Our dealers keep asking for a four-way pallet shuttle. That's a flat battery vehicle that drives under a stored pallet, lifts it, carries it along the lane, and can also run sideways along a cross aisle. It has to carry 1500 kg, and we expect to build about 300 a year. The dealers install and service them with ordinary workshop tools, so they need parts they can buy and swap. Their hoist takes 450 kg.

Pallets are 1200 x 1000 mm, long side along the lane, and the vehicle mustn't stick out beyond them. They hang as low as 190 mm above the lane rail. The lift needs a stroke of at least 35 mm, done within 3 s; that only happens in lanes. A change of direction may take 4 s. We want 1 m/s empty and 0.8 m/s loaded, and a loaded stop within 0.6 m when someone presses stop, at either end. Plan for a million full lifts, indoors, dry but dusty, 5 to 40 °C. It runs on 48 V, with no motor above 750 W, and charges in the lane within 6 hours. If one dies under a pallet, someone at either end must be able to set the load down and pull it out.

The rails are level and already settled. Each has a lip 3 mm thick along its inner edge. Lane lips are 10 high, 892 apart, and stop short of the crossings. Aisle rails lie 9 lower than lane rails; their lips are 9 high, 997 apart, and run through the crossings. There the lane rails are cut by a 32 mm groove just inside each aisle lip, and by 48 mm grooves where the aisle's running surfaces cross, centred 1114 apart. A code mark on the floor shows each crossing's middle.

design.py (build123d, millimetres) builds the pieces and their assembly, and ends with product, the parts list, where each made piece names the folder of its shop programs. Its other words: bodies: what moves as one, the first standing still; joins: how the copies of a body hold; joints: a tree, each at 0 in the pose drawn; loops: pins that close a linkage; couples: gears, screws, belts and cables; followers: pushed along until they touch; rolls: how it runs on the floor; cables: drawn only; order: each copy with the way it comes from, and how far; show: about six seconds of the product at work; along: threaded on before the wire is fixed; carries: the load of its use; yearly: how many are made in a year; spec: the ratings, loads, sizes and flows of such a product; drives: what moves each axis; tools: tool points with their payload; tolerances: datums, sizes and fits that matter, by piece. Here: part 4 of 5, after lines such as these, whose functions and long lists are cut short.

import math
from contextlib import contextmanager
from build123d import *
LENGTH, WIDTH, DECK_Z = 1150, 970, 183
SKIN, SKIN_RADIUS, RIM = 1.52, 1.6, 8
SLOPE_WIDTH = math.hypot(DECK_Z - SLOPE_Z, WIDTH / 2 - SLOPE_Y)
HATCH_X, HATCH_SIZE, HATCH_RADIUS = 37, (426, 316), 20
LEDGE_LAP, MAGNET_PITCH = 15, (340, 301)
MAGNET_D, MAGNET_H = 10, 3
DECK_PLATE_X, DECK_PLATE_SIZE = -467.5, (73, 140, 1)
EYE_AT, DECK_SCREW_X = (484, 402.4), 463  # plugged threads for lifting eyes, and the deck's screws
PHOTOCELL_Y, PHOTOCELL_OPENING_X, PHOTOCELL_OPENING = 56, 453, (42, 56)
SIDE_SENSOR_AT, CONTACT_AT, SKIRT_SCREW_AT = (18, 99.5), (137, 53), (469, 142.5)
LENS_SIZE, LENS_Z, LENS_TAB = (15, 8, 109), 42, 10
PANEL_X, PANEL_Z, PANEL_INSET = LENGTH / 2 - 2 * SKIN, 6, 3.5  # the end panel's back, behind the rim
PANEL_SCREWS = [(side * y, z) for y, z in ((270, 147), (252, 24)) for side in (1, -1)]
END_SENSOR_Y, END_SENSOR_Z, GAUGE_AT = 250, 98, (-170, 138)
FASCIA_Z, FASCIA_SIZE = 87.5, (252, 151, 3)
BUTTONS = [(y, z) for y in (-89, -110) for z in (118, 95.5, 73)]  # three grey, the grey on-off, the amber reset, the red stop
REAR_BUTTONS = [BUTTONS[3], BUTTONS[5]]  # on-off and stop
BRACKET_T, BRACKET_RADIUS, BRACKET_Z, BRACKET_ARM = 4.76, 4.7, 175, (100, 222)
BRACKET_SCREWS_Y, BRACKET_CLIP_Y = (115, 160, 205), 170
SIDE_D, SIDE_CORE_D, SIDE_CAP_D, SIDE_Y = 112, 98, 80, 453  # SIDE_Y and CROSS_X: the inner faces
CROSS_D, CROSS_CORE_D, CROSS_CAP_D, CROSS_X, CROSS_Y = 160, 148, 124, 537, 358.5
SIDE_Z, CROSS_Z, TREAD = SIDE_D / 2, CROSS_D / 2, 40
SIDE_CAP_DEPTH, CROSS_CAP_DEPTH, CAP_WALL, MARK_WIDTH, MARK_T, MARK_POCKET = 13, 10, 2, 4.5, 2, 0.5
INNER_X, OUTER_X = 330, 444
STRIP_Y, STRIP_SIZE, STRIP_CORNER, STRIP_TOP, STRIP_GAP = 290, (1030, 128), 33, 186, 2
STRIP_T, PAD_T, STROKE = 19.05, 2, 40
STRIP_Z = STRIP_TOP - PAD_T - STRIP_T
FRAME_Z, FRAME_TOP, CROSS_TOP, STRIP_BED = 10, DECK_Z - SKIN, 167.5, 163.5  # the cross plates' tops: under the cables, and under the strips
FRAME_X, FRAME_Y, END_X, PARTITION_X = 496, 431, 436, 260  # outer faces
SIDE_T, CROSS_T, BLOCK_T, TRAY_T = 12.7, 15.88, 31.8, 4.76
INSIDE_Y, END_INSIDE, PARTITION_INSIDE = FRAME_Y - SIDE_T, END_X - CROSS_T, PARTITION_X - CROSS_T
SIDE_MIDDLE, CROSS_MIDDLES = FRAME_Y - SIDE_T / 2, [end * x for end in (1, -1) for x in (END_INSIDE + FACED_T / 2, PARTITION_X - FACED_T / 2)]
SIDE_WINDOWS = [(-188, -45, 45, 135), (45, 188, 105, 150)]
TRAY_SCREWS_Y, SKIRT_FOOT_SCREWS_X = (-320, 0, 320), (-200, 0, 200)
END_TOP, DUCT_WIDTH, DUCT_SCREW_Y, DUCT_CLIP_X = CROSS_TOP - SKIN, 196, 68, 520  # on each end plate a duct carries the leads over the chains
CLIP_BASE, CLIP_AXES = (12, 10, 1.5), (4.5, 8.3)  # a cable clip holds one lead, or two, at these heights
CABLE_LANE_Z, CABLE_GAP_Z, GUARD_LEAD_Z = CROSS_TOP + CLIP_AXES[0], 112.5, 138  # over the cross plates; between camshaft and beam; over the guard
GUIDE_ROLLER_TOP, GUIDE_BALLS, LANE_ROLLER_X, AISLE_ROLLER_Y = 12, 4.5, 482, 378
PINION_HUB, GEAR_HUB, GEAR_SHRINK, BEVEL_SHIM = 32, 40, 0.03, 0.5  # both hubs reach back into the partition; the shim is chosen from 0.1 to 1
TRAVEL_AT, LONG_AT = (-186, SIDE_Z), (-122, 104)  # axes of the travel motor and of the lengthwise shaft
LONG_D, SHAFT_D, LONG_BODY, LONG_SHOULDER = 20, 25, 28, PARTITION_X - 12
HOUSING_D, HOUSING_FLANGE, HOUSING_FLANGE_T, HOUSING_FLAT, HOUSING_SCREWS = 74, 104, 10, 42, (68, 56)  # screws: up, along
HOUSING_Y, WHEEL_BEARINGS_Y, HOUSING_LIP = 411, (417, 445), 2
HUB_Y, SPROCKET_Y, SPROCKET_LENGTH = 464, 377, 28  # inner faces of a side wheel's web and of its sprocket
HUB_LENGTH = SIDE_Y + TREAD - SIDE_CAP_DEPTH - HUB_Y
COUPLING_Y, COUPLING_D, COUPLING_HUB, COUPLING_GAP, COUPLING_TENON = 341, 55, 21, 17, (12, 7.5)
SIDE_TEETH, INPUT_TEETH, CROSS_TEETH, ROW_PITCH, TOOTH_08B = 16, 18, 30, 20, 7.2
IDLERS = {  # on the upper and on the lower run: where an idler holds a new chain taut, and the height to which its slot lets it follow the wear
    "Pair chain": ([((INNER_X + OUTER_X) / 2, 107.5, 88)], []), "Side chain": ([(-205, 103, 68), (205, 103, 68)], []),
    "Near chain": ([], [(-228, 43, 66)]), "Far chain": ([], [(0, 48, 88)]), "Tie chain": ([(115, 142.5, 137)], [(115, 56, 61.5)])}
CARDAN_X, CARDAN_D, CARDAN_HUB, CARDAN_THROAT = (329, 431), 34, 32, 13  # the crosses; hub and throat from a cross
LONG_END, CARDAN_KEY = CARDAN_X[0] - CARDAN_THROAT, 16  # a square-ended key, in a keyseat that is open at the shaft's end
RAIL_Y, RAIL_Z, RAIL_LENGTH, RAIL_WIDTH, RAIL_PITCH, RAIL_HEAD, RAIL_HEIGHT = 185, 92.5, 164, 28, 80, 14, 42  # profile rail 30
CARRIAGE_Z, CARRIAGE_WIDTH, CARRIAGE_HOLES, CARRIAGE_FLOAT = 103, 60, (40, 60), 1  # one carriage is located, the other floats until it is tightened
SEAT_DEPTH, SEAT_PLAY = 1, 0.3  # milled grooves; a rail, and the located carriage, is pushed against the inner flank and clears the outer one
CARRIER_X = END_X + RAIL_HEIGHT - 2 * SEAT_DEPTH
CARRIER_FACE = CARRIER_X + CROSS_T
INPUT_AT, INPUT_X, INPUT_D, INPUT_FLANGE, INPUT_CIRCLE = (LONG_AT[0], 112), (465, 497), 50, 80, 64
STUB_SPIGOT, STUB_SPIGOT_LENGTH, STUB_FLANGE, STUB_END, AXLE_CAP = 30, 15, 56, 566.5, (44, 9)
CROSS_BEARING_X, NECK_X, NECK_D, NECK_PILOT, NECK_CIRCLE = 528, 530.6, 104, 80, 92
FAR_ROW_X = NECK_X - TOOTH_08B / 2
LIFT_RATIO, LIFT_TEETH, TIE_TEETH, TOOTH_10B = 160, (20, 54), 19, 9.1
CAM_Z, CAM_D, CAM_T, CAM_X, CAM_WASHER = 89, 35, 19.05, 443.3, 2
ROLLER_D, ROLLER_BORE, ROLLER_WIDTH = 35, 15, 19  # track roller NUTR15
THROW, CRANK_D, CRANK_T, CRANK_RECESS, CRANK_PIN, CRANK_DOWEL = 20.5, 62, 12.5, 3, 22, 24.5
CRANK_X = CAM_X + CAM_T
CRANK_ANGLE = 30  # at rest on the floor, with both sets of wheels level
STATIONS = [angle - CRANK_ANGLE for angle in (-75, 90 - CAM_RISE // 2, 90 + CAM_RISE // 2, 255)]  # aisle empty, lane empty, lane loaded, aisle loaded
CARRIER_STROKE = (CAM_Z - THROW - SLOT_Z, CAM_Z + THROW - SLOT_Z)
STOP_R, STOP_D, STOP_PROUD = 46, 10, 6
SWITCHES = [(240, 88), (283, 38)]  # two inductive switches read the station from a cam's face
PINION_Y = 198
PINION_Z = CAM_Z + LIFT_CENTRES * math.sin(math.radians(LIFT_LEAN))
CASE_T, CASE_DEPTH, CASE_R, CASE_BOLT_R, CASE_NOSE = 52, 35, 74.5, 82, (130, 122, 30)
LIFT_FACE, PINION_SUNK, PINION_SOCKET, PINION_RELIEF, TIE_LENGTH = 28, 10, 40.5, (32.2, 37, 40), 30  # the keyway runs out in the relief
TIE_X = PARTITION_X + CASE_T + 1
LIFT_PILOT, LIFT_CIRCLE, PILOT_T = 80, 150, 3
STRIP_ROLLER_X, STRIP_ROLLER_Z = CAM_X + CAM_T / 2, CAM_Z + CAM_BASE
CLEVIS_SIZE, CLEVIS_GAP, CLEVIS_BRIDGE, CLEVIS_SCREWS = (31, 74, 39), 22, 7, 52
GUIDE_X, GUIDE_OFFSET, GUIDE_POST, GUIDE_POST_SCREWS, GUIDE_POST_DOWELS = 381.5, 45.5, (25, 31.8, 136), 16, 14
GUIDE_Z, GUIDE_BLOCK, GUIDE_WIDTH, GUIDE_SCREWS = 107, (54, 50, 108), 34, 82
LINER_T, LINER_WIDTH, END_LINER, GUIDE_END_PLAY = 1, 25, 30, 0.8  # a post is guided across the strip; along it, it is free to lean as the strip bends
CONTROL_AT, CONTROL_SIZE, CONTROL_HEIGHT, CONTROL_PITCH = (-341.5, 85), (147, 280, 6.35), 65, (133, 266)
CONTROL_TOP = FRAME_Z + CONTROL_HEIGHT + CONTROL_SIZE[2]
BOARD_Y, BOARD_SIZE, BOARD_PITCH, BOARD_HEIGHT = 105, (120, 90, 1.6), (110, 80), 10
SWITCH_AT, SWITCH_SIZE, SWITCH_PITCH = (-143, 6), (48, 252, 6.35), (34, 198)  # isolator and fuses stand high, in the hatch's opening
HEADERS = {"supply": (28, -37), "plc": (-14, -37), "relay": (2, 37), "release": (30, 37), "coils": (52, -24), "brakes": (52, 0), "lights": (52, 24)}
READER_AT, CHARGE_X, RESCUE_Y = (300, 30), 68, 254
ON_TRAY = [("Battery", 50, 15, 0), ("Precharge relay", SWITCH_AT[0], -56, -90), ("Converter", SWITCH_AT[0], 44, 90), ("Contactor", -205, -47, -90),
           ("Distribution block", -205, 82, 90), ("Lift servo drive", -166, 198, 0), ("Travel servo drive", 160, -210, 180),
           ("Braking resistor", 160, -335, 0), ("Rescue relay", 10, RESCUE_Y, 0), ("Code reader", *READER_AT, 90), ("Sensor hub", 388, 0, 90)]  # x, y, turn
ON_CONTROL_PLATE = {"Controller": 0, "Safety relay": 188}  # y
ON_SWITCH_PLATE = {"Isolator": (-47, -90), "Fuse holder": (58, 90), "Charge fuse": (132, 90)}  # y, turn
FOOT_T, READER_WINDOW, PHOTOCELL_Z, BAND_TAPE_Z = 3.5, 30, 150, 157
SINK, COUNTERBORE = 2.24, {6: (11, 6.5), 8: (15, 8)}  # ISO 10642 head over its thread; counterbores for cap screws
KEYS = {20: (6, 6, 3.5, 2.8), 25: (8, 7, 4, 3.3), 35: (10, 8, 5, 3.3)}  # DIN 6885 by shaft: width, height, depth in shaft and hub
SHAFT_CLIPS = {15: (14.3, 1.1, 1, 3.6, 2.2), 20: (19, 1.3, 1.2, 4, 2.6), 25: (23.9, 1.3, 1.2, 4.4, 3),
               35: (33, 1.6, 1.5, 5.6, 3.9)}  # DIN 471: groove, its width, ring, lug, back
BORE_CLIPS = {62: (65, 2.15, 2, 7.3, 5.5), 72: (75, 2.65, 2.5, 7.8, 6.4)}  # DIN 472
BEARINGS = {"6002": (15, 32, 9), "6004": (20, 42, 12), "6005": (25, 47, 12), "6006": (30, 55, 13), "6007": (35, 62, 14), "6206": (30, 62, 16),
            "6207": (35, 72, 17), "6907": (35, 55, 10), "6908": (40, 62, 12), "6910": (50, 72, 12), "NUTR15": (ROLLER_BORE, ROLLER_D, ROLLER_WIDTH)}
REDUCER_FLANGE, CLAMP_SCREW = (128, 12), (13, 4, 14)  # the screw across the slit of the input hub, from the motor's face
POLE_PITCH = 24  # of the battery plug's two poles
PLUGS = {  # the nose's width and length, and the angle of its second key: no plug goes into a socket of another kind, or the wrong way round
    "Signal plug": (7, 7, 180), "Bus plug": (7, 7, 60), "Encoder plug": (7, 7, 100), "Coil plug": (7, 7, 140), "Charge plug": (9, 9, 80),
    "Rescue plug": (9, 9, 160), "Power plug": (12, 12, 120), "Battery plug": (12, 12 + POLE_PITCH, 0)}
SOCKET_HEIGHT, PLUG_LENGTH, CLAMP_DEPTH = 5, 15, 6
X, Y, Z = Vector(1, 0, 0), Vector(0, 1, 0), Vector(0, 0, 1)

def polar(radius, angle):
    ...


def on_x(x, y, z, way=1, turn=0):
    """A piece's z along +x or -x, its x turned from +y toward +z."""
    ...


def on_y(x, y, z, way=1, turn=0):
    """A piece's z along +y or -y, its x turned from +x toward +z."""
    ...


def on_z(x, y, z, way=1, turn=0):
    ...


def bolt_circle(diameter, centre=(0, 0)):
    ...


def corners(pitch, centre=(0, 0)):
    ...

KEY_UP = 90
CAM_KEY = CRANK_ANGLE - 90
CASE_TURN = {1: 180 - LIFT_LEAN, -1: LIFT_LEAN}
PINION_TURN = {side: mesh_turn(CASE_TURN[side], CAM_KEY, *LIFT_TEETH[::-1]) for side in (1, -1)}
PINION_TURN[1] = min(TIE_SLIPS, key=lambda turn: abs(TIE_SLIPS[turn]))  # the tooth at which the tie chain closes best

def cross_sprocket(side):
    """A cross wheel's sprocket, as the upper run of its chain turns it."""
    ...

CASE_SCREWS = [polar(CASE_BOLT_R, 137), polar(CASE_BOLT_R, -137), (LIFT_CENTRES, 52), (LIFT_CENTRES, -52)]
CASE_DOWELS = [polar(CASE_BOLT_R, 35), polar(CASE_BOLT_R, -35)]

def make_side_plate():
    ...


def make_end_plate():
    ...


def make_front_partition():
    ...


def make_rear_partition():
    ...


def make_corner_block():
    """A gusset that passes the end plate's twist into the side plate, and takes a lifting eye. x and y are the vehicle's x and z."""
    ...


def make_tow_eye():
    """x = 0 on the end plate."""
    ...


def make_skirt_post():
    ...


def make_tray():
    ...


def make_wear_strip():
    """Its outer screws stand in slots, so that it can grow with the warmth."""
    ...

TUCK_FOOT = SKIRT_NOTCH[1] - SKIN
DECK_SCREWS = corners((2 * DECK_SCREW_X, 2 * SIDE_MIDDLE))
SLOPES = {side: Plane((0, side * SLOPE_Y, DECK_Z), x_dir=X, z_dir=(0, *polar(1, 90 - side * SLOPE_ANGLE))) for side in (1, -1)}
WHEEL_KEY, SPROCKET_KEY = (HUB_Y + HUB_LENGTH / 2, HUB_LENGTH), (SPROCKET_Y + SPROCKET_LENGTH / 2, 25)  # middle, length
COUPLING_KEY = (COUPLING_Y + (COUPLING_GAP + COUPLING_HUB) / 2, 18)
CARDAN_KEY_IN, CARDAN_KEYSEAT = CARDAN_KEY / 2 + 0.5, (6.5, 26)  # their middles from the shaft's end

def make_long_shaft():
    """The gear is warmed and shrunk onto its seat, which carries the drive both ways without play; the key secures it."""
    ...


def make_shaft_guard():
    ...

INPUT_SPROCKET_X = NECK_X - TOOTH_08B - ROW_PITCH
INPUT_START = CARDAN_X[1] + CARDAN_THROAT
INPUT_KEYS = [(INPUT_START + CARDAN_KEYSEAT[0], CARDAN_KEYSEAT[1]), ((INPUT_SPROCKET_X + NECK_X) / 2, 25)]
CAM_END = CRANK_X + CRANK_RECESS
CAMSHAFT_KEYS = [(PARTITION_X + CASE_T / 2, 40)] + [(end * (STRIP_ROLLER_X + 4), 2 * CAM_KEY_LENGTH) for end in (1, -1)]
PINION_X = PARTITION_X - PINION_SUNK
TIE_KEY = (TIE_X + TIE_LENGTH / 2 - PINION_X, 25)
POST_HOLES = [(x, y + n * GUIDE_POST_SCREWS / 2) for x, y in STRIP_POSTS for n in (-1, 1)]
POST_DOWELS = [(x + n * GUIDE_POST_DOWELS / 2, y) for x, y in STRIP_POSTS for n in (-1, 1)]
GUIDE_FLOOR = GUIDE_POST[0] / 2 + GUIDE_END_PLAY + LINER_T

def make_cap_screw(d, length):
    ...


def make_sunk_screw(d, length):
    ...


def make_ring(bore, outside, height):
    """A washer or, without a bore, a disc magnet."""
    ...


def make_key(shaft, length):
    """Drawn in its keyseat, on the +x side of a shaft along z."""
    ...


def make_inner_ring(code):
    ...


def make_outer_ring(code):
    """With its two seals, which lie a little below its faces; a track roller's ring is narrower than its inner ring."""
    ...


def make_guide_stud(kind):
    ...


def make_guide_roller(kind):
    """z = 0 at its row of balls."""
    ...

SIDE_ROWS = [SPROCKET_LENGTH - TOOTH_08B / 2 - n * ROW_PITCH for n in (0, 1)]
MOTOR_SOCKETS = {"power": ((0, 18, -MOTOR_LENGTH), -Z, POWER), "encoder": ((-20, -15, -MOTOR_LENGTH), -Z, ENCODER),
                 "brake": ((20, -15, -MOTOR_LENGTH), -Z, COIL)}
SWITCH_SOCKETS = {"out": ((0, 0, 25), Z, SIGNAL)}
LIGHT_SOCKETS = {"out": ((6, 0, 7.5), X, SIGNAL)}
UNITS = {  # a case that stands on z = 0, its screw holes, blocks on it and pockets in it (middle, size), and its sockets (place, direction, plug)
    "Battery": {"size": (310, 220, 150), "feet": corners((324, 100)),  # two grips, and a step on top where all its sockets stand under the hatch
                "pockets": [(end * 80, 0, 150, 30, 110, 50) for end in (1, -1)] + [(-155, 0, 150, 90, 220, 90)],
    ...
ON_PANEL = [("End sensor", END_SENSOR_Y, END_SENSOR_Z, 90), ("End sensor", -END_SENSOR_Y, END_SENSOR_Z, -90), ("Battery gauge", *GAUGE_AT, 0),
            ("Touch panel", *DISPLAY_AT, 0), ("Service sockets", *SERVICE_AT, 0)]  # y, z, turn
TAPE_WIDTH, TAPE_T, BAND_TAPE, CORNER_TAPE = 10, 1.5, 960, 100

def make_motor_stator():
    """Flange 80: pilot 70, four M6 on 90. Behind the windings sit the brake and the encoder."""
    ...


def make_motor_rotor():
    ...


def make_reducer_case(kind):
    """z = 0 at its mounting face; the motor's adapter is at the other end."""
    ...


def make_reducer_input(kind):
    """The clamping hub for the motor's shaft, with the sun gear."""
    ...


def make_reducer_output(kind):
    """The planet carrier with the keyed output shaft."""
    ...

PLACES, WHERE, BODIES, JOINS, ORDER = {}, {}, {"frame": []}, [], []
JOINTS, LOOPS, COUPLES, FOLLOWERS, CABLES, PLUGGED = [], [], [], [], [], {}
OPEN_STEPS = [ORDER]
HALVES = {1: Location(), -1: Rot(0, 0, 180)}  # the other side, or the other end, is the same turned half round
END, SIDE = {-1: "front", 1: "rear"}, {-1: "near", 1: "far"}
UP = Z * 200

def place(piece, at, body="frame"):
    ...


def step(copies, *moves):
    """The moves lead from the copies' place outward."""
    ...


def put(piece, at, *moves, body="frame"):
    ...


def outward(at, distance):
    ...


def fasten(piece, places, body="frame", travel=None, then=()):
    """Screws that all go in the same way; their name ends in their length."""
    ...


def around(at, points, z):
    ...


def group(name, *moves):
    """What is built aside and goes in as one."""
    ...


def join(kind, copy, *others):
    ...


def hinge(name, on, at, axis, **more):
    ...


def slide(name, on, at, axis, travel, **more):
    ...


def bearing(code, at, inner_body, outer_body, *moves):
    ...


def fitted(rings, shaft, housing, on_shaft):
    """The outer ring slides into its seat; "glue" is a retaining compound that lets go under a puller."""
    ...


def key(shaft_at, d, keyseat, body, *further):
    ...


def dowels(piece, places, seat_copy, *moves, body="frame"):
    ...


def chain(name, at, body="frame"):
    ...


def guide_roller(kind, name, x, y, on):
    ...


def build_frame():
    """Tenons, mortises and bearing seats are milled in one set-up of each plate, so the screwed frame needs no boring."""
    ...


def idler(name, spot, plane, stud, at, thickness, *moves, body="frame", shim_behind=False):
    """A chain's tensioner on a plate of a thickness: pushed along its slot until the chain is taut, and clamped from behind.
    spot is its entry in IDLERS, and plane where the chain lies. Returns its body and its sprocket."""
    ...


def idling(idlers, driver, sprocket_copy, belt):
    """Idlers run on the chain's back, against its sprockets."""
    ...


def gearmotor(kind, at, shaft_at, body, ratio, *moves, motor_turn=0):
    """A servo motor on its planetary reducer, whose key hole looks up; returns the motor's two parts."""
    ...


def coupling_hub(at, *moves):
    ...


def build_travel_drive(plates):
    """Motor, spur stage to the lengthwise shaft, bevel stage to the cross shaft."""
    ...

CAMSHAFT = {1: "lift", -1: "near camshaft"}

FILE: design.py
def build_lift_drive(plates):
    """Two equal gearboxes, tied by a chain, turn the two camshafts; returns the motor, and the cams by end and side."""
    partition, gears, pinions, sprockets, cams, seats = plates["rear partition"], {}, {}, {}, {}, {}
    stations = {"range": [STATIONS[0], STATIONS[-1]]}  # at the aisle stations the cross wheels reach down to the aisle's rails and carry the vehicle
    for side, camshaft in CAMSHAFT.items():
        y, body = side * STRIP_Y, f"{SIDE[side]} lift pinion"
        hinge(camshaft, "frame", (0, y, CAM_Z), X, **(stations if side == 1 else {}))
        hinge(body, "frame", (PARTITION_X, side * PINION_Y, PINION_Z), X)
        at = on_x(PINION_X, side * PINION_Y, PINION_Z, 1, PINION_TURN[side])
        seats[side] = bearing("6007", on_x(PARTITION_X, y, CAM_Z, -1), camshaft, "frame", X * 20, UP)
        front_rings = bearing("6908", at, body, "frame", X * 20, UP)
        case_at = on_x(PARTITION_X + CASE_T, y, CAM_Z, -1, CASE_TURN[side])
        dowels("Dowel 8x20", around(case_at, CASE_DOWELS, CASE_T - 10), partition, X * 25)
        with group(f"{SIDE[side]} lift gearbox", X * 15, UP):
            case = put("Lift case", case_at)
            hub_rings = bearing("6910", on_x(PARTITION_X + CASE_DEPTH, y, CAM_Z), camshaft, "frame", -X * 50)
            back_rings = bearing("6006", at * Pos(0, 0, PINION_SUNK + CASE_DEPTH), body, "frame", -X * 50)
            gears[side] = put("Lift gear", on_x(PARTITION_X, y, CAM_Z, 1, CAM_KEY), -X * 60, body=camshaft)
            pinions[side] = put("Lift pinion", at, -X * 100, body=body)
            key(at, SHAFT_D, TIE_KEY, body)
            sprockets[side] = put("Tie sprocket", at * Pos(0, 0, TIE_X - PINION_X), X * 40, body=body)
            put("Shaft circlip 25", at * Pos(0, 0, TIE_X + TIE_LENGTH - PINION_X), X * 10, body=body)
        fasten("Sunk screw M8x30", around(case_at, CASE_SCREWS, CASE_T + CROSS_T))
        fitted(hub_rings, gears[side], case, "press")
        fitted(back_rings, pinions[side], case, "press")
        fitted(front_rings, pinions[side], partition, "press")
    plane = on_x(TIE_X + TIE_LENGTH - TOOTH_10B / 2, 0, 0)
    idlers = [idler("Tie chain", spot, plane, "Tie idler stud", on_x(PARTITION_X, *spot[:2]), CROSS_T, X * 5, UP)
              for (spot,) in IDLERS["Tie chain"][::-1]]  # moved against each other, the two bring the camshafts into phase
    tie = chain("Tie chain", plane)
    ratio = -LIFT_TEETH[1] / LIFT_TEETH[0]
    COUPLES.extend([{"follows": "far lift pinion", "drive": "lift", "ratio": ratio, "between": [pinions[1], gears[1]]},
                    {"follows": "near lift pinion", "drive": "far lift pinion", "between": [sprockets[-1], sprockets[1]], "belt": tie},
                    {"follows": CAMSHAFT[-1], "drive": "near lift pinion", "ratio": 1 / ratio, "between": [gears[-1], pinions[-1]]}])
    idling(idlers, "far lift pinion", sprockets[1], tie)
    at = on_x(PARTITION_INSIDE, PINION_Y, PINION_Z)
    motor = gearmotor("Lift", at, on_x(PARTITION_INSIDE, PINION_Y, PINION_Z, 1, PINION_TURN[1]), "far lift pinion", LIFT_RATIO, -X * 50, UP)
    fasten("Cap screw M8x25", [at * on_z(x, y, -REDUCER_FLANGE[1], -1) for x, y in bolt_circle(LIFT_CIRCLE)], travel=380, then=[UP])

    for side, camshaft in CAMSHAFT.items():
        y = side * STRIP_Y
        at = on_x(0, y, CAM_Z, 1, CAM_KEY)
        with group(f"{SIDE[side]} camshaft", X * 2 * CAM_END):
            put("Camshaft", at, body=camshaft)
            key(at, CAM_D, CAMSHAFT_KEYS[0], camshaft)
        join("glue", seats[side][1], partition)
        for end in (1, -1):
            build_guide(end, side)
            out = X * end * 65
            join("glue", bearing("6007", on_x(end * END_X, y, CAM_Z, -end), camshaft, "frame", out)[1], plates[END[end]])
            put("Wave washer" if end == 1 else "Shim washer", on_x(end * END_X, y, CAM_Z, end), out, body=camshaft)
            put("Cam spacer", on_x(end * (END_X + CAM_WASHER), y, CAM_Z, end), out, body=camshaft)
            put("Cam key", at * Pos(0, 0, end * STRIP_ROLLER_X), out, body=camshaft)
            crank_at = on_x(end * CRANK_X, y, CAM_Z, end, CRANK_ANGLE)
            cam_at = on_x(end * STRIP_ROLLER_X - CAM_T / 2, y, CAM_Z, 1, CRANK_ANGLE)
            if side == -1:  # pins in end plate and cam stop the lift just past its end stations, where the drive limits its torque to a third
                join("glue", put("Stop pin", on_x(end * (END_X + STOP_PROUD), y - STOP_R, CAM_Z, -end), out), plates[END[end]])
            with group(f"{END[end]} {SIDE[side]} cam", out):
                cams[end, side] = cam = put("Cam", cam_at, body=camshaft)
                dowels("Dowel 8x20", [crank_at * Pos(-CRANK_DOWEL, 0, -10)], cam, out, body=camshaft)
                if side == -1:
                    stop_y, stop_z = polar(STOP_R, CAM_KEY)
                    join("glue", put("Stop pin", on_x(end * (CAM_X - STOP_PROUD), y + stop_y, CAM_Z + stop_z, end), -out, body=camshaft), cam)
            crank = put("Crank", crank_at, out, body=camshaft)
            fasten("Sunk screw M10x25", [crank_at * Pos(0, 0, CRANK_T)], camshaft)
            roller, roller_at = f"{END[end]} {SIDE[side]} crank roller", crank_at * Pos(THROW, 0, CRANK_T)
            bearing("NUTR15", roller_at, camshaft, roller, out)
            join("snap", put("Shaft circlip 15", roller_at * Pos(0, 0, ROLLER_WIDTH), X * end * 10, body=camshaft), crank)
            middle = (roller_at * Pos(0, 0, ROLLER_WIDTH / 2)).position
            hinge(roller, camshaft, middle, X)
            LOOPS.append({"type": "slot", "between": [f"{END[end]} carrier", roller], "at": list(middle), "axis": list(X), "along": list(Y)})
    return motor, cams


def side_body(end, x, side):
    return "lane travel" if (end, x) == (-1, INNER_X) else f"{END[end]} {SIDE[side]} {'inner' if x == INNER_X else 'outer'} wheel"


AXLES = [(end, x, side) for side in (-1, 1) for end in (-1, 1) for x in (INNER_X, OUTER_X)]


def build_side_axles():
    """Eight cartridges go in from outside. The cross shaft turns the front inner ones, and chains the others."""
    sprockets, width = {}, BEARINGS["6206"][2]
    for end, x, side in AXLES:
        body, at, out = side_body(end, x, side), on_y(end * x, 0, SIDE_Z, side, KEY_UP), Y * side
        driven = body == "lane travel"
        with group(f"{END[end]} {SIDE[side]} cartridge at {x:.0f}", out * 110):
            housing = put("Wheel housing", at * Pos(0, 0, FRAME_Y))
            outer = bearing("6206", at * Pos(0, 0, WHEEL_BEARINGS_Y[1]), body, "frame", out * -60)
            shaft = put("Driven shaft" if driven else "Wheel shaft", at, out * -80, body=body)
            inner = bearing("6206", at * Pos(0, 0, WHEEL_BEARINGS_Y[0]), body, "frame", out * -100)
            put("Bore circlip 62", at * Pos(0, 0, WHEEL_BEARINGS_Y[0] - BORE_CLIPS[62][2]), out * -80)
            key(at, SHAFT_D, SPROCKET_KEY, body)
            sprockets[end, x, side] = put("Twin sprocket" if x == INNER_X else "Single sprocket", at * Pos(0, 0, SPROCKET_Y), out * -70, body=body)
            put("Shaft circlip 25", at * Pos(0, 0, SPROCKET_Y - SHAFT_CLIPS[SHAFT_D][2]), out * -40, body=body)
            if driven:
                key(at, SHAFT_D, COUPLING_KEY, body)
                coupling_hub(at * Pos(0, 0, COUPLING_Y), out * -30)
        for rings in (outer, inner):
            fitted(rings, shaft, housing, "press")
        fasten("Cap screw M6x16", around(at, corners(HOUSING_SCREWS), FRAME_Y + HOUSING_FLANGE_T - COUNTERBORE[6][1]), travel=40)
        if not driven:
            hinge(body, "frame", (end * x, side * (WHEEL_BEARINGS_Y[0] + width), SIDE_Z), Y)
    for side in (-1, 1):
        for name, row, shift, driver, follower in (("Side chain", 1, 0, (-1, INNER_X), (1, INNER_X)),
                                                   ("Pair chain", 0, -INNER_X - OUTER_X, (-1, INNER_X), (-1, OUTER_X)),
                                                   ("Pair chain", 0, 0, (1, INNER_X), (1, OUTER_X))):
            plane = on_y(shift, side * (SPROCKET_Y + SIDE_ROWS[row]), 0, -1)
            idlers = [idler(name, spot, plane, "Long idler stud" if row else "Idler stud", on_y(spot[0] + shift, side * INSIDE_Y, spot[1], -side),
                            SIDE_T, Y * -side, UP, shim_behind=True) for spot in IDLERS[name][0]]
            belt = chain(name, plane)
            COUPLES.append({"follows": side_body(*follower, side), "drive": side_body(*driver, side), "belt": belt,
                            "between": [sprockets[(*follower, side)], sprockets[(*driver, side)]]})
            idling(idlers, side_body(*driver, side), sprockets[(*driver, side)], belt)


def on_key(d):
    """How far from a shaft's axis a set screw of 5 ends that bears on the key."""
    return d / 2 + KEYS[d][1] - KEYS[d][2] + 5


def hub_cap_on(kind, core, at, body, depth):
    """at: the wheel's face, its x toward the vehicle's middle."""
    with group(f"cap of {core}", outward(at, depth + 5)):
        cap = put(f"{kind} cap", at, body=body)
        join("glue", put(f"{kind} mark", at * Pos(0, 0, -2 - MARK_POCKET), outward(at, 10), body=body), cap)
    join("snap", cap, core)


def wheel(kind, at, body):
    core, tyre = place(f"{kind} core", at, body), place(f"{kind} tread", at, body)
    step([core])
    OPEN_STEPS[-1].append({"put": [tyre], "in_place": "poured"})  # round the core, in its mould
    join("overmould", tyre, core)
    return core, tyre


def build_cardan_shaft(end):
    """A telescopic Cardan shaft follows the carrier up and down."""
    name = END[end]
    inner, outer = Vector(end * CARDAN_X[0], *LONG_AT), Vector(end * CARDAN_X[1], *INPUT_AT)
    along = (outer - inner).normalized()
    pins = along.cross(Y)
    put("Cardan key", on_x(end * (LONG_END - CARDAN_KEY_IN), *LONG_AT, 1, KEY_UP), UP, body="long shaft")
    step([place("Cardan hub", on_x(*inner, -end, 90 + 90 * end), "long shaft"),
          place("Cardan cross", Plane(inner, x_dir=Y, z_dir=along).location, f"{name} inner cross"),
          place("Cardan sleeve", Plane(inner, x_dir=pins, z_dir=along).location, f"{name} sleeve"),
          place("Cardan slider", Plane(outer, x_dir=pins, z_dir=-along).location, f"{name} slider"),
          place("Cardan cross", Plane(outer, x_dir=Y, z_dir=along).location, f"{name} outer cross"),
          place("Cardan hub", on_x(*outer, end, 90 - 90 * end), f"{name} input")], X * end * 200)
    fasten("Set screw M5x5", [on_z(end * (LONG_END - 10), LONG_AT[0], LONG_AT[1] + on_key(LONG_D))], "long shaft")
    hinge(f"{name} inner cross", "long shaft", inner, Y)
    hinge(f"{name} sleeve", f"{name} inner cross", inner, pins)
    slide(f"{name} slider", f"{name} sleeve", (inner + outer) / 2, along, (-0.5, 2.5))
    hinge(f"{name} outer cross", f"{name} slider", outer, pins)
    LOOPS.extend({"between": [f"{name} outer cross", f"{name} input"], "at": list(outer + Y * side * 14), "axis": list(Y)} for side in (1, -1))


def build_carrier(end):
    """The cross wheels of one end, on a plate that slides on two profile rails."""
    name, out = END[end], X * end
    body, drive = f"{name} carrier", f"{name} input"
    slide(body, "frame", (end * CARRIER_X, 0, CARRIAGE_Z), Z, CARRIER_STROKE)
    hinge(drive, body, (end * CARRIER_X, *INPUT_AT), X)
    for side in (-1, 1):
        rail_at = on_x(end * (END_X - SEAT_DEPTH), side * RAIL_Y, RAIL_Z, end, 90)
        put("Rail", rail_at, out * 70)
        fasten("Cap screw M8x25", around(rail_at, [(n * RAIL_PITCH / 2, 0) for n in (-1, 1)], RAIL_HEAD), travel=60)
        put("Carriage", rail_at * Pos(CARRIAGE_Z - RAIL_Z, 0), UP, body=body)
    build_cardan_shaft(end)
    at, cores, sprockets, idlers = on_x(0, *INPUT_AT, end, KEY_UP), {}, {}, {}
    chains = {-1: ("Near chain", on_x(end * (FAR_ROW_X - ROW_PITCH), 0, 0), "Idler stud"), 1: ("Far chain", on_x(end * FAR_ROW_X, 0, 0), "Long idler stud")}
    with group(body, out * 60):
        put("Carrier", HALVES[end] * on_x(CARRIER_X, 0, 0), body=body)
        with group(drive, out * 60):
            housing = put("Input housing", at * Pos(0, 0, INPUT_X[0]), body=body)
            outer = bearing("6004", at * Pos(0, 0, INPUT_X[1] - BEARINGS["6004"][2]), drive, body, out * 20)
            shaft = put("Input shaft", at, out * 60, body=drive)
            for rings in (outer, bearing("6004", at * Pos(0, 0, INPUT_X[0]), drive, body, out * -40)):
                fitted(rings, shaft, housing, "glue")
            put("Shaft circlip 20", at * Pos(0, 0, INPUT_X[0] - SHAFT_CLIPS[LONG_D][2]), out * -30, body=drive)
            put("Cardan key", at * Pos(0, 0, INPUT_START + CARDAN_KEY_IN), Z * 6, body=drive)
            key(at, LONG_D, INPUT_KEYS[1], drive)
        fasten("Sunk screw M6x16", around(at, bolt_circle(INPUT_CIRCLE), INPUT_X[1]), body)
        twin = put("Input sprocket", at * Pos(0, 0, INPUT_SPROCKET_X), out * 40, body=drive)
        put("Shaft circlip 20", at * Pos(0, 0, NECK_X), out * 10, body=drive)
        for side, (chain_name, plane, stud) in chains.items():
            (spot,) = IDLERS[chain_name][1]
            idlers[side] = idler(chain_name, spot, plane, stud, on_x(end * CARRIER_FACE, *spot[:2], end), CROSS_T, out * 20, body=body)
            guide_roller("Aisle", f"{name} {SIDE[side]} aisle roller", end * (CARRIER_X + CROSS_T / 2), side * AISLE_ROLLER_Y, body)
            cores[side], sprockets[side] = build_cross_wheel(end, side, body)
    holes = [hole for side in (-1, 1) for hole in corners(CARRIAGE_HOLES, (side * RAIL_Y, CARRIAGE_Z))]
    fasten("Cap screw M8x16", [on_x(end * (CARRIER_FACE - COUNTERBORE[8][1]), y, z, end) for y, z in holes], body, 30)
    fasten("Set screw M5x5", [on_z(end * (INPUT_START + 10), INPUT_AT[0], INPUT_AT[1] + on_key(LONG_D))], drive)
    for side, (chain_name, plane, _) in chains.items():
        belt = chain(chain_name, plane, body)
        wheel_body = f"{name} {SIDE[side]} cross wheel"
        COUPLES.append({"follows": wheel_body, "drive": drive, "between": [sprockets[side], twin], "belt": belt})
        idling([idlers[side]], drive, twin, belt)
        hub_cap_on("Cross", cores[side], on_x(end * (CROSS_X + TREAD), side * CROSS_Y, CROSS_Z, end, 90 + 90 * side), wheel_body, CROSS_CAP_DEPTH)


def build_cross_wheel(end, side, carrier):
    body, out, width = f"{END[end]} {SIDE[side]} cross wheel", X * end, BEARINGS["6207"][2]
    at = on_x(0, side * CROSS_Y, CROSS_Z, end, cross_sprocket(side)[2])
    hinge(body, carrier, (end * (CROSS_BEARING_X + width), side * CROSS_Y, CROSS_Z), X)
    put("Stub axle", at * Pos(0, 0, CARRIER_FACE), out * 20, body=carrier)
    put("Axle cap", at * on_z(0, 0, CARRIER_X, -1), out * -10, body=carrier)
    fasten("Sunk screw M12x35", [at * on_z(0, 0, CARRIER_X - AXLE_CAP[1], -1)], carrier)
    with group(body, out * 80):
        core, _ = wheel("Cross", at * Pos(0, 0, CROSS_X), body)
        for n in (0, 1):
            join("press", bearing("6207", at * Pos(0, 0, CROSS_BEARING_X + n * width), carrier, body, out * 50)[1], core)
        put("Bore circlip 72", at * Pos(0, 0, CROSS_BEARING_X + 2 * width), out * 20, body=body)
        back = INPUT_SPROCKET_X if side == -1 else NECK_X - TOOTH_08B
        if side == -1:
            put("Sprocket spacer", at * Pos(0, 0, back), out * -15, body=body)
        wheel_sprocket = put("Plate sprocket", at * Pos(0, 0, back), out * -15, body=body)
        fasten(f"Button screw M6x{35 if side == -1 else 16}", [at * on_z(x, y, back, -1) for x, y in bolt_circle(NECK_CIRCLE)], body)
    put("Shaft circlip 35", at * Pos(0, 0, CROSS_BEARING_X + 2 * width), out * 20, body=carrier)
    return core, wheel_sprocket


def build_guide(end, side):
    y = side * (STRIP_Y + GUIDE_OFFSET)
    at = on_z(end * GUIDE_X, y, GUIDE_Z, 1, 90 - 90 * end)
    with group(f"{END[end]} {SIDE[side]} guide", UP):
        block, away = put("Guide block", at), X * -end * 40
        join("glue", put("End liner", at * on_x(GUIDE_FLOOR, 0, (GUIDE_BLOCK[2] - LINER_WIDTH) / 2, -1), away), block)
        for way in (1, -1):
            join("glue", put("Side liner", at * on_y(0, way * GUIDE_WIDTH / 2, 0, -way, 90), away), block)
    fasten("Sunk screw M10x30", [on_x(end * END_X, y, GUIDE_Z + n * GUIDE_SCREWS / 2, end) for n in (-1, 1)])


def build_strip(side, cams):
    """A strip rests on its two cams, between the liners of two guides; it lifts out as one. Returns its pad."""
    body, at = f"{SIDE[side]} strip", HALVES[side] * Pos(0, STRIP_Y, STRIP_Z)
    guide_y = side * (STRIP_Y + GUIDE_OFFSET)
    rollers = {}
    with group(body, UP):
        strip = put("Strip", at, body=body)
        join("weld", strip, put("Beam", at * Rot(90, 0, 0), -Z * 20, body=body))
        dowels("Dowel 6x16", around(at, POST_DOWELS, -8), strip, -Z * 20, body=body)
        for end in (-1, 1):
            roller, middle = f"{END[end]} {SIDE[side]} strip roller", Vector(end * STRIP_ROLLER_X, side * STRIP_Y, STRIP_ROLLER_Z)
            clevis = put("Clevis", Pos(middle.X, middle.Y, STRIP_Z), -Z * 20, body=body)
            fasten("Sunk screw M8x20", [on_z(middle.X, middle.Y + n * CLEVIS_SCREWS / 2, STRIP_Z - CLEVIS_BRIDGE, -1) for n in (-1, 1)], body, 60)
            rollers[end] = bearing("NUTR15", on_x(*middle - X * ROLLER_WIDTH / 2), body, roller, -Z * 40)
            join("glue", put("Roller pin", on_x(*middle), X * end * 35, body=body), clevis, rollers[end][0])  # retaining compound
            hinge(roller, body, middle, X)
            put("Guide post", Pos(end * GUIDE_X, guide_y, STRIP_Z), -Z * 20, body=body)
        fasten("Cap screw M8x150", [at * on_z(x, y, -GUIDE_POST[2], -1) for x, y in POST_HOLES], body)
        pad = put("Strip pad", at * Pos(0, 0, STRIP_T), Z * 10, body=body)
        join("glue", pad, strip)
    slide(body, "frame", (0, guide_y, GUIDE_Z), Z, (0, STROKE), lifts_off=True)
    FOLLOWERS.append({"joint": body, "between": [rollers[1][1], cams[1, side]], "toward": -1})  # the front cam lifts it alike
    return pad


def unit(name, at, *moves):
    copy = put(name, at, *moves)
    fasten("Cap screw M4x10" if name in ON_CONTROL_PLATE | ON_SWITCH_PLATE else "Cap screw M4x8", around(at, UNITS[name]["feet"], FOOT_T),
           then=moves if name == "Battery" else ())
    return copy


def build_electrics(plates):
    for name, x, y, turn in ON_TRAY:
        unit(name, on_z(x, y, FRAME_Z, 1, turn), UP)
    for shelf, middle, pitch in (("Control plate", CONTROL_AT, CONTROL_PITCH), ("Switch plate", SWITCH_AT, SWITCH_PITCH)):
        posts = corners(pitch, middle)
        step([place("Standoff M4", Pos(x, y, FRAME_Z)) for x, y in posts], UP)
        fasten("Sunk screw M4x12", [on_z(x, y, FRAME_Z - TRAY_T, -1) for x, y in posts])
        put(shelf, Pos(*middle, FRAME_Z + CONTROL_HEIGHT), UP)
        fasten("Cap screw M4x12", [Pos(x, y, CONTROL_TOP) for x, y in posts])
    for name, (y, turn) in ON_SWITCH_PLATE.items():
        unit(name, on_z(SWITCH_AT[0], y, CONTROL_TOP, 1, turn), UP)
    for name, y in ON_CONTROL_PLATE.items():
        unit(name, Pos(CONTROL_AT[0], y, CONTROL_TOP), UP)
    holes = corners(BOARD_PITCH, (CONTROL_AT[0], BOARD_Y))
    fasten("Standoff M3", [Pos(x, y, CONTROL_TOP) for x, y in holes], travel=120)
    put("Stop board", Pos(CONTROL_AT[0], BOARD_Y, CONTROL_TOP + BOARD_HEIGHT), UP)
    fasten("Cap screw M3x6", [Pos(x, y, CONTROL_TOP + BOARD_HEIGHT + BOARD_SIZE[2]) for x, y in holes])
    for y, z in reversed(SWITCHES):
        put("Station switch", on_x(-END_INSIDE, y, z), X * 25, Y * (242 - y), UP)
    for side in (-1, 1):
        half = HALVES[-side]
        unit("Side sensor", half * on_y(SIDE_SENSOR_AT[0], -FRAME_Y, SIDE_SENSOR_AT[1], -1, 90), Y * side * 20)
        unit("Charging contacts", half * on_y(CONTACT_AT[0], -FRAME_Y, CONTACT_AT[1], -1), Y * side * 20)
        port(unit("Photocell", on_x(END_X, side * PHOTOCELL_Y, PHOTOCELL_Z), UP), "out", X * 30)  # plugged before the duct covers it
        join("glue", put("Band light", on_y(0, side * FRAME_Y, BAND_TAPE_Z, side), Y * side * 10, UP), plates[SIDE[side]])  # no lead goes to the deck


def build_end(end):
    """The duct, the bracket with its sensors and controls, and the panel that covers it; returns the duct."""
    half, out, front = HALVES[-end], X * end, end == -1
    back = BRACKET_T - PANEL_X
    duct = put("Cable duct", HALVES[end], UP)
    fasten("Button screw M5x10", [Pos(end * (END_X - CROSS_T / 2), side * DUCT_SCREW_Y, CROSS_TOP) for side in (1, -1)])
    with group(f"{END[end]} bracket", UP):
        bracket = put("Panel bracket", half)
        join("glue", put(f"{END[end].title()} fascia", half * on_x(-PANEL_X - FASCIA_SIZE[2], 0, 0), out * 10), bracket)
        kinds = ["Grey button"] * 4 + ["Amber button", "Stop button"]
        for kind, (y, z) in [button for button in zip(kinds, BUTTONS) if front or button[1] in REAR_BUTTONS]:
            put(kind, half * on_x(-PANEL_X - FASCIA_SIZE[2], y, z, -1), out * 40)
            put("Button nut", half * on_x(back, y, z, 1, 30), out * -30)
        for name, y, z, turn in ON_PANEL if front else ON_PANEL[:2] + [("Radio", *GAUGE_AT, 0), ON_PANEL[-1]]:
            fitting = unit(name, half * on_x(back, y, z, 1, turn), out * -15)
            for socket in UNITS[name]["sockets"]:  # plugged on the bench, with their leads
                port(fitting, socket, out * -40)
        lead_x = back + UNITS["End sensor"]["sockets"]["out"][0][2]
        for side in (-1, 1):
            join("glue", put("Cable clip", half * on_z(lead_x, side * BRACKET_CLIP_Y, BRACKET_Z, -1, 90), -Z * 3, out * -40), bracket)
    fasten("Sunk screw M5x12", [Pos(end * (END_X - CROSS_T / 2), side * y, BRACKET_Z + BRACKET_T) for y in BRACKET_SCREWS_Y for side in (1, -1)])
    put("End panel", half * on_x(-PANEL_X - SKIN, 0, 0), out * 20)
    fasten("Black screw M5x8", [half * on_x(-PANEL_X - SKIN, y, z, -1) for y, z in PANEL_SCREWS])
    return duct


def build_sides():
    """Skirts and side wheels; returns the treads by their joints."""
    for side in (-1, 1):
        half, out = HALVES[-side], Y * side
        with group(f"{SIDE[side]} skirt", out * 60):
            skirt = put("Skirt", half)
            for end in (-1, 1):
                at = half * on_z(end * LENGTH / 2, -WIDTH / 2, LENS_Z + LENS_SIZE[2] / 2, end, 90 - 90 * end)
                lens = put("Corner lens", at, out * -3, at.x_axis.direction * 30)
                join("glue", lens, skirt, put("Corner light", at * on_y(-LENS_SIZE[0], LENS_SIZE[1], 0, 1, 90 * end), out * -10))
        fasten("Black screw M8x16", [on_y(end * SKIRT_SCREW_AT[0], side * WIDTH / 2, SKIRT_SCREW_AT[1], side) for end in (-1, 1)])
        fasten("Button screw M5x10", [on_z(x, side * SIDE_MIDDLE, TUCK_FOOT, -1) for x in SKIRT_FOOT_SCREWS_X])
    treads = []
    for end, x, side in AXLES:
        body, at, out = side_body(end, x, side), on_y(end * x, 0, SIDE_Z, side, KEY_UP), Y * side
        key(at, SHAFT_D, WHEEL_KEY, body, out * 30)
        with group(f"{END[end]} {SIDE[side]} wheel at {x:.0f}", out * 45):
            core, tyre = wheel("Side", at * Pos(0, 0, SIDE_Y), body)
        put("Large washer M10", at * Pos(0, 0, HUB_Y + HUB_LENGTH), out * 20, body=body)
        fasten("Button screw M10x20", [at * Pos(0, 0, HUB_Y + HUB_LENGTH + 2.5)], body, 35)
        hub_cap_on("Side", core, on_y(end * x, side * (SIDE_Y + TREAD), SIDE_Z, side, 90 + 90 * end), body, SIDE_CAP_DEPTH)
        treads.append([body, tyre])
    return treads


def build_deck():
    with group("deck", Z * 40):
        deck = put("Deck", Location())
        ledge = put("Hatch ledge", Pos(HATCH_X, 0, FRAME_TOP - SKIN), -Z * 30)
        join("weld", ledge, deck)  # spot welds
        magnets = [place("Magnet", Pos(x, y, FRAME_TOP - MAGNET_H)) for x, y in corners(MAGNET_PITCH, (HATCH_X, 0))]
        step(magnets, -Z * 30)
        join("glue", ledge, *magnets)
        join("glue", put("Deck plate", Pos(DECK_PLATE_X, 0, DECK_Z), Z * 10), deck)
        for side in (-1, 1):
            at = SLOPES[side].location * on_z(0, side * SLOPE_WIDTH / 2, -SKIN, -1)
            join("glue", put("Band lens", at, outward(at, 30)), deck)
    fasten("Black screw M5x10", [Pos(x, y, DECK_Z) for x, y in DECK_SCREWS])
    fasten("Eye plug", [Pos(x, y, DECK_Z) for x, y in corners((2 * EYE_AT[0], 2 * EYE_AT[1]))], travel=15)
    join("magnet", put("Hatch", Pos(HATCH_X, 0, FRAME_TOP), Z * 10), *magnets)


# ============================================================================================== Harness
def terminal(copy, point, direction):
    at = WHERE[copy] * Plane(point, z_dir=direction).location
    return at.position, at.z_axis.direction


def port(copy, socket="out", *then):
    """Where a lead leaves a unit: the floor of a screw clamp, or the tail of its coded plug, which this puts in."""
    piece = copy.rsplit("-", 1)[0]
    others = {"Motor stator": MOTOR_SOCKETS, "Station switch": SWITCH_SOCKETS, "Corner light": LIGHT_SOCKETS}
    point, direction, plug = (others.get(piece) or UNITS[piece]["sockets"])[socket]
    if plug not in PLUGS:
        return terminal(copy, Vector(point) - direction * CLAMP_DEPTH, direction)
    if (copy, socket) not in PLUGGED:
        at = WHERE[copy] * Plane(point, z_dir=direction).location
        PLUGGED[copy, socket] = put(plug, at, outward(at, SOCKET_HEIGHT + 2), *then)
        join("press", PLUGGED[copy, socket], copy)  # the plug latches in its socket
    return terminal(copy, Vector(point) + direction * PLUG_LENGTH, direction)


def beside(start, shift):
    """One of two leads that leave the same plug."""
    return start[0] + shift, start[1]


def header(name, shift=Vector()):
    return beside(terminal("Stop board-1", (*HEADERS[name], BOARD_SIZE[2]), Z), shift)


def duct(end):
    """Two clips hold a lead down on the duct's floor."""
    return [dict(x=end * x, clip=(f"{END[end]} duct", Z)) for x in (DUCT_CLIP_X, END_X - CROSS_T / 2)]


def over(plate):
    """A clip on top of a partition, which keeps a lead off its edges."""
    return dict(x=(WHERE[PLATES[plate]] * Pos(0, 0, CROSS_T / 2)).position.X, clip=(plate, Z))

def lead(start, finish, d, colour, *way):
    """A cable by straight runs, each to the coordinates named, and straight into its terminal; corners are rounded to four diameters.
    A place with "clip" lies on a run, and a clip on that plate and face holds the cable there."""
    points = [start[0]]
    for move in way:
        point = Vector(*[move.get(axis, now) for axis, now in zip("xyz", points[-1])])
        if "clip" in move:
            plate, face, *way_out = move["clip"]
            at = Plane(point - face * CLIP_AXES[0], x_dir=point - points[-1], z_dir=face).location
            join("glue", put("Cable clip", at, face * 3, *way_out, UP), PLATES[plate])
        else:
            points.append(point)
    points += [finish[0] + finish[1] * (points[-1] - finish[0]).dot(finish[1]), finish[0]]
    points = [b for a, b in zip([None] + points, points) if a is None or (b - a).length > 2]
    runs = [b - a for a, b in zip(points, points[1:])]
    through = [(points[0], runs[0])]
    for n, (corner, before, after) in enumerate(zip(points[1:], runs, runs[1:])):
        room = min(before.length * (0.95 if n == 0 else 0.49), after.length * (0.95 if n == len(runs) - 2 else 0.49))
        back = min(4 * d * math.tan(math.radians(before.get_angle(after)) / 2), room)
        if back > 0.5:
            through += [(corner - before.normalized() * back, before), (corner + after.normalized() * back, after)]
    through.append((points[-1], runs[-1]))
    CABLES.append({"d": d, "finish": f"{colour} plastic", "through": [["frame", list(point), list(run.normalized())] for point, run in through]})


def wire_power(travel_motor, lift_motor):
    battery, fuse, isolator, contactor, precharge = "Battery-1", "Fuse holder-1", "Isolator-1", "Contactor-1", "Precharge relay-1"
    block, lift, travel, converter = "Distribution block-1", "Lift servo drive-1", "Travel servo drive-1", "Converter-1"
    rescue, charge_fuse, lane, partition = "Rescue relay-1", "Charge fuse-1", dict(z=CABLE_LANE_Z), over("front partition")
    plus, minus = (beside(port(battery, "power"), Y * side * POLE_PITCH / 2) for side in (1, -1))
    lead(plus, port(fuse, "in"), 6, "red", dict(z=156))
    lead(port(fuse), port(isolator, "in"), 6, "red")
    lead(port(isolator), port(contactor, "in"), 6, "red")
    lead(port(contactor), port(block, "plus"), 6, "red", dict(z=80))
    for end in ("in", "out"):
        lead(port(contactor, f"{end} tap"), port(precharge, end), 3, "red")
    lead(minus, port(block, "minus"), 6, "black", dict(z=162), dict(x=-150))
    lead(port(block, "plus lift"), port(lift, "plus"), 6, "red", dict(z=85))
    lead(port(block, "minus lift"), port(lift, "minus"), 6, "black", dict(z=75))
    lead(port(block, "plus travel"), port(travel, "plus"), 6, "red", dict(z=128), dict(y=-154), dict(x=150))
    lead(port(block, "minus travel"), port(travel, "minus"), 6, "black", dict(z=137), dict(y=-142), dict(x=140, z=118))
    lead(port(travel_motor, "power"), port(travel, "motor"), 8, "orange", dict(x=75), dict(y=-210, z=100))
    lead(port(travel_motor, "encoder"), port(travel, "encoder"), 4, "green", dict(x=50), dict(y=-190, z=115))
    lead(port(lift, "motor"), port(rescue, "drive"), 8, "orange", dict(z=90), dict(x=-140, y=RESCUE_Y))
    lead(port(lift_motor, "power"), port(rescue, "motor"), 8, "orange", dict(x=-152), dict(y=RESCUE_Y))
    lead(port(lift_motor, "encoder"), port(lift, "encoder"), 4, "green")
    lead(port(travel, "resistor"), port("Braking resistor-1", "in"), 5, "grey", dict(z=60))
    on_tray = dict(clip=("tray", Z))
    round_pack = {-1: [dict(y=-320, **on_tray), dict(y=-200, **on_tray), dict(y=-122), dict(x=230), dict(y=15, **on_tray), dict(y=134),
                       dict(x=90, **on_tray), dict(x=-40, **on_tray)], 1: [dict(y=320, **on_tray), dict(y=255, **on_tray), dict(y=144)]}
    for n, side in enumerate((-1, 1), 1):  # through the side plate's window, over the side chain, and along the tray to the fuse at the battery
        sill, out = SIDE_WINDOWS[1][2] + CLIP_AXES[0], Y * side
        lead(port(f"Charging contacts-{n}"), port(charge_fuse, SIDE[side]), 5, "grey", dict(z=sill), dict(x=-side * CHARGE_X),
             dict(y=side * SIDE_MIDDLE, clip=(SIDE[side], Z, out * 20)), dict(y=side * 350), dict(z=FRAME_Z + CLIP_AXES[0]), *round_pack[side],
             dict(x=-101), dict(z=128))
    lead(port(charge_fuse, "battery"), port(battery, "charge"), 5, "grey", dict(z=152))
    lead(port(isolator, "converter"), port(converter, "plus"), 3, "red", dict(x=-176), dict(y=14, z=25))
    lead(port(block, "minus converter"), port(converter, "minus"), 3, "black")
    lead(port(converter, "out", -X * 45, UP), header("supply"), 4, "grey", dict(z=68), dict(x=-226), dict(y=header("supply")[0].Y, z=108))
    lead(header("coils", Y * -3), port(precharge, "coil", -X * 32, UP), 3, "grey", lane, partition, dict(x=-176), dict(y=-56), dict(z=64))
    lead(header("coils", Y * 3), port(contactor, "coil"), 4, "grey", dict(z=109), dict(x=-212), dict(x=-205, y=-47, z=140))
    lead(header("brakes", Y * -3), port(travel_motor, "brake"), 4, "grey", dict(z=122), dict(x=-222), dict(y=-166, z=145), dict(x=55))
    lead(header("brakes", Y * 3), port(lift_motor, "brake"), 4, "grey", lane, partition, dict(x=-228), dict(x=-126, y=PINION_Y + 20, z=150))


def wire_stop():
    """The stop circuit, and what switches off or frees the vehicle from either end."""
    relay, rescue, inside, above = "Safety relay-1", "Rescue relay-1", END_INSIDE - 12, CABLE_LANE_Z + 5.5

    def button(copy):
        return terminal(copy, (-4, 0, -29), -X)

    lead(header("relay", X * -3), port(relay, "supply"), 3, "grey", dict(z=145))
    lead(port(relay, "safe"), header("relay", X * 3), 3, "grey", dict(z=145))
    lead(button("Stop button-1"), port(relay, "front stop"), 4, "red", dict(y=-142), dict(z=146), dict(x=-563, z=CABLE_LANE_Z), dict(y=36),
         *duct(-1), dict(x=-inside - 3), dict(y=60, z=above), dict(y=198))
    lead(button("Amber button-1"), port(relay, "reset"), 3, "white", dict(y=-134), dict(z=146), dict(x=-558, z=CABLE_LANE_Z), dict(y=24),
         *duct(-1), dict(x=7 - inside), dict(y=58, z=above), dict(y=178))
    lead(button("Stop button-2"), port(relay, "rear stop"), 4, "red", dict(y=135), dict(z=146), dict(x=556, z=CABLE_LANE_Z), dict(y=80),
         *duct(1), dict(x=390), dict(x=365, y=45), dict(x=294), dict(y=154), over("rear partition"), dict(x=0), dict(x=-60, y=178), over("front partition"))
    lead(port(relay, "mirror"), port("Contactor-1", "mirror"), 3, "grey", dict(x=-219), dict(y=150, z=105))
    lead(port(relay, "lift"), port("Lift servo drive-1", "torque off"), 3, "grey", dict(x=-200))
    lead(port(relay, "travel"), port("Travel servo drive-1", "torque off"), 3, "grey", dict(x=-222), dict(y=150, z=155), dict(y=-174), dict(x=100))
    lead(button("Grey button-4"), port("Battery-1", "front button"), 3, "white", dict(y=-126), dict(z=146), dict(x=-553, z=CABLE_LANE_Z), dict(y=-80),
         *duct(-1), over("front partition"), dict(x=-235), dict(x=-200, z=152))
    lead(button("Grey button-5"), port("Battery-1", "rear button"), 3, "white", dict(y=126), dict(z=146), dict(x=563, z=CABLE_LANE_Z), dict(y=-16),
         *duct(1), dict(x=335), dict(x=280, y=-112), over("rear partition"), dict(x=-72))
    lead(port("Service sockets-1", "rescue"), port(rescue, "front"), 5, "blue", dict(y=-66), dict(y=-42, z=CABLE_LANE_Z), dict(y=-20), *duct(-1),
         dict(x=-393), dict(y=10, z=above), dict(y=142), dict(x=-330, z=CABLE_LANE_Z), over("front partition"), dict(x=-228), dict(x=-170, y=RESCUE_Y, z=146))
    lead(port("Service sockets-2", "rescue"), port(rescue, "rear"), 5, "blue", dict(y=70), dict(y=50, z=CABLE_LANE_Z), dict(y=28), *duct(1),
         dict(x=283), dict(y=142), over("rear partition"), dict(x=110), dict(x=50, z=150))
    lead(header("release"), port(rescue, "board"), 4, "blue", dict(z=158), dict(x=-280, y=160, z=CABLE_LANE_Z), over("front partition"), dict(x=-236),
         dict(x=-186, y=RESCUE_Y, z=133))


def wire_signals():
    plc, hub, panel, lane, inside = "Controller-1", "Sensor hub-1", "Touch panel-1", dict(z=CABLE_LANE_Z), END_INSIDE - 12

    def along_bracket(side):
        return dict(y=side * 205), dict(z=BRACKET_Z - CLIP_AXES[0]), dict(y=side * 150), dict(y=side * 120, z=CABLE_LANE_Z), dict(y=side * 92)

    lead(header("plc"), port(plc, "board"), 5, "grey", dict(z=167))
    lead(port(plc, "can"), port("Battery-1", "can"), 4, "purple", dict(x=-165), dict(x=-125, z=152))
    lead(port("Battery-1", "can lift"), port("Lift servo drive-1", "can"), 4, "purple", dict(z=CABLE_LANE_Z))
    lead(port("Battery-1", "can travel"), port("Travel servo drive-1", "can"), 4, "purple", dict(z=147), dict(y=-125), dict(x=60))
    lead(port(plc, "trunk"), port(hub, "trunk"), 5, "yellow", lane, over("front partition"), dict(x=-215), dict(x=-150, y=-150),
         over("rear partition"), dict(x=290), dict(x=350, y=-36))
    lead(port("Station switch-2"), port(plc, "switch 1"), 4, "yellow", dict(x=-362), dict(z=159), dict(y=200))
    lead(port("Station switch-1", "out", X * 18, -Y * 41, UP), port(plc, "switch 2"), 4, "yellow", dict(x=-358), dict(x=-352, y=232), dict(z=161))
    for n, side in enumerate((-1, 1), 1):  # clipped where they pass an idler, the side chain, the camshaft and the guard
        clips = [dict(y=side * y, clip=("front partition", X)) for y in (385, 318, 262, -LONG_AT[0])]
        rise = [dict(y=-190, z=GUARD_LEAD_Z), clips[3], dict(y=-75)] * (side == -1)
        inlet = port(plc, f"{SIDE[side]} side")
        lead(port(f"Side sensor-{n}", "out", -Y * side * 10, UP), inlet, 4, "yellow", dict(y=side * 400),
             dict(x=-100, y=side * (INSIDE_Y - CLIP_AXES[0]), z=GUARD_LEAD_Z), dict(x=-205, clip=(SIDE[side], -Y * side)), dict(x=CLIP_AXES[0] - PARTITION_INSIDE),
             clips[0], dict(y=side * 368), dict(y=side * 334, z=CABLE_GAP_Z), *clips[1:3], dict(y=side * 240), *rise, dict(x=-222, y=inlet[0].Y, z=inlet[0].Z))
    lead(port("Code reader-1"), port(hub, "reader"), 4, "yellow", dict(z=100))
    for n, side in enumerate((-1, 1), 1):
        lead(port(f"Photocell-{n}"), port(hub, f"{SIDE[side]} photocell"), 4, "yellow", dict(z=93))
        lead(port(f"End sensor-{n}"), port(plc, f"{SIDE[-side]} sensor"), 4, "yellow", *along_bracket(-side),
             *duct(-1), dict(x=-END_INSIDE), dict(x=8 - inside, z=164))
        lead(port(f"End sensor-{n + 2}"), port(hub, f"{SIDE[side]} sensor"), 4, "yellow", *along_bracket(side),
             *duct(1), dict(x=END_INSIDE), dict(x=inside - 8, z=164))
    lead(port("Radio-1"), port(hub, "radio"), 4, "yellow", dict(z=88), dict(x=558, y=-2), lane, *duct(1), dict(x=inside))
    lead(port("Battery gauge-1"), port(panel, "gauge"), 3, "yellow")
    lead(port("Service sockets-1"), port(plc, "service"), 3, "blue", dict(y=-40), dict(y=-8, z=CABLE_LANE_Z), dict(y=8), *duct(-1),
         dict(x=-END_INSIDE), dict(x=-inside + 8, z=160))
    lead(port("Service sockets-2"), port(hub, "service"), 3, "blue", dict(y=46), dict(y=14, z=150), lane, *duct(1), dict(x=inside), dict(y=74, z=110))
    lead(port(panel, "bus"), port(plc, "display"), 4, "blue", dict(y=150), lane, dict(y=56), *duct(-1), dict(x=-END_INSIDE), dict(x=-inside + 8, z=164))
    for n in range(3):
        lead(terminal(f"Grey button-{n + 1}", (4, 0, -29), X), port(panel, n), 2, "white")


def wire_lights():
    """Each side has one string: the band on the side plate, and from its ends the two corner lights. It shares the side sensor's clips."""
    outer, window_x = CLIP_AXES[1] - PARTITION_INSIDE, -160
    feeds = {-1: (dict(x=-215), dict(x=outer, y=-100, z=GUARD_LEAD_Z), dict(y=-190)), 1: (dict(x=-215), dict(y=205))}
    for n, side in enumerate((-1, 1), 1):
        band = f"Band light-{n}"
        lead(header("lights", Y * 3 * side), terminal(band, (window_x, 0, TAPE_T), Z), 3, "white", dict(z=128), *feeds[side],
             dict(x=outer, y=side * 240, z=CABLE_GAP_Z), dict(y=side * 334), dict(y=side * 368, z=GUARD_LEAD_Z), dict(y=side * 402),
             dict(x=window_x, z=122), dict(y=side * 452), dict(z=BAND_TAPE_Z))
        for end in (-1, 1):
            inlet = port(f"Corner light-{2 * n - (end == side)}", "out", UP)
            lead(terminal(band, (end * (BAND_TAPE / 2 - 5), 0, TAPE_T), Z), inlet, 2, "white", dict(y=side * 445), dict(x=end * 520),
                 dict(x=inlet[0].X, y=inlet[0].Y, z=150))


PLATES = build_frame()
TRAVEL_MOTOR = build_travel_drive(PLATES)
LIFT_MOTOR, CAMS = build_lift_drive(PLATES)
build_side_axles()
build_electrics(PLATES)
for each_end in (-1, 1):
    build_carrier(each_end)
    PLATES[f"{END[each_end]} duct"] = build_end(each_end)
wire_power(TRAVEL_MOTOR[0], LIFT_MOTOR[0])
wire_signals()
wire_stop()
PADS = [build_strip(each_side, CAMS) for each_side in (-1, 1)]
TREADS = build_sides()
wire_lights()
build_deck()


def copies(name, piece):
    return [at * piece for at in PLACES[name]]


if __name__ == "__main__":
    assembly = Compound(children=[
        *copies("Side plate", make_side_plate()),  # Side plate
        *copies("End plate", make_end_plate()),  # End plate
        *copies("Front partition", make_front_partition()),  # Front partition
        *copies("Rear partition", make_rear_partition()),  # Rear partition
        *copies("Cap screw M8x30", make_cap_screw(8, 30)),  # Cap screw M8x30
        *copies("Corner block", make_corner_block()),  # Corner block
        *copies("Cap screw M8x60", make_cap_screw(8, 60)),  # Cap screw M8x60
        *copies("Tow eye", make_tow_eye()),  # Tow eye
        *copies("Wear strip", make_wear_strip()),  # Wear strip
        *copies("Skirt post", make_skirt_post()),  # Skirt post
        *copies("Tray", make_tray()),  # Tray
        *copies("Sunk screw M5x12", make_sunk_screw(5, 12)),  # Sunk screw M5x12
        *copies("Guide roller stud", make_guide_stud("Guide")),  # Guide roller stud
        *copies("Guide roller", make_guide_roller("Guide")),  # Guide roller
        *copies("Travel reducer case", make_reducer_case("Travel")),  # Travel reducer case
        *copies("Travel reducer input", make_reducer_input("Travel")),  # Travel reducer input
        *copies("Travel reducer output", make_reducer_output("Travel")),  # Travel reducer output
        *copies("Motor stator", make_motor_stator()),  # Motor stator
        *copies("Motor rotor", make_motor_rotor()),  # Motor rotor
        *copies("Cap screw M6x20", make_cap_screw(6, 20)),  # Cap screw M6x20
        *copies("Cap screw M4x12", make_cap_screw(4, 12)),  # Cap screw M4x12
        *copies("Bevel shim", make_ring(LONG_D + 0.1, 28, BEVEL_SHIM)),  # Bevel shim
        *copies("Key 6x6x50", make_key(20, 50)),  # Key 6x6x50
        *copies("Sunk screw M6x25", make_sunk_screw(6, 25)),  # Sunk screw M6x25
        *copies("Shaft guard", make_shaft_guard()),  # Shaft guard
        *copies("Bearing 6004 inner ring", make_inner_ring("6004")),  # Bearing 6004 inner ring
        *copies("Bearing 6004 outer ring", make_outer_ring("6004")),  # Bearing 6004 outer ring
        *copies("Long shaft", make_long_shaft()),  # Long shaft
        *copies("Key 8x7x28", make_key(25, 28)),  # Key 8x7x28
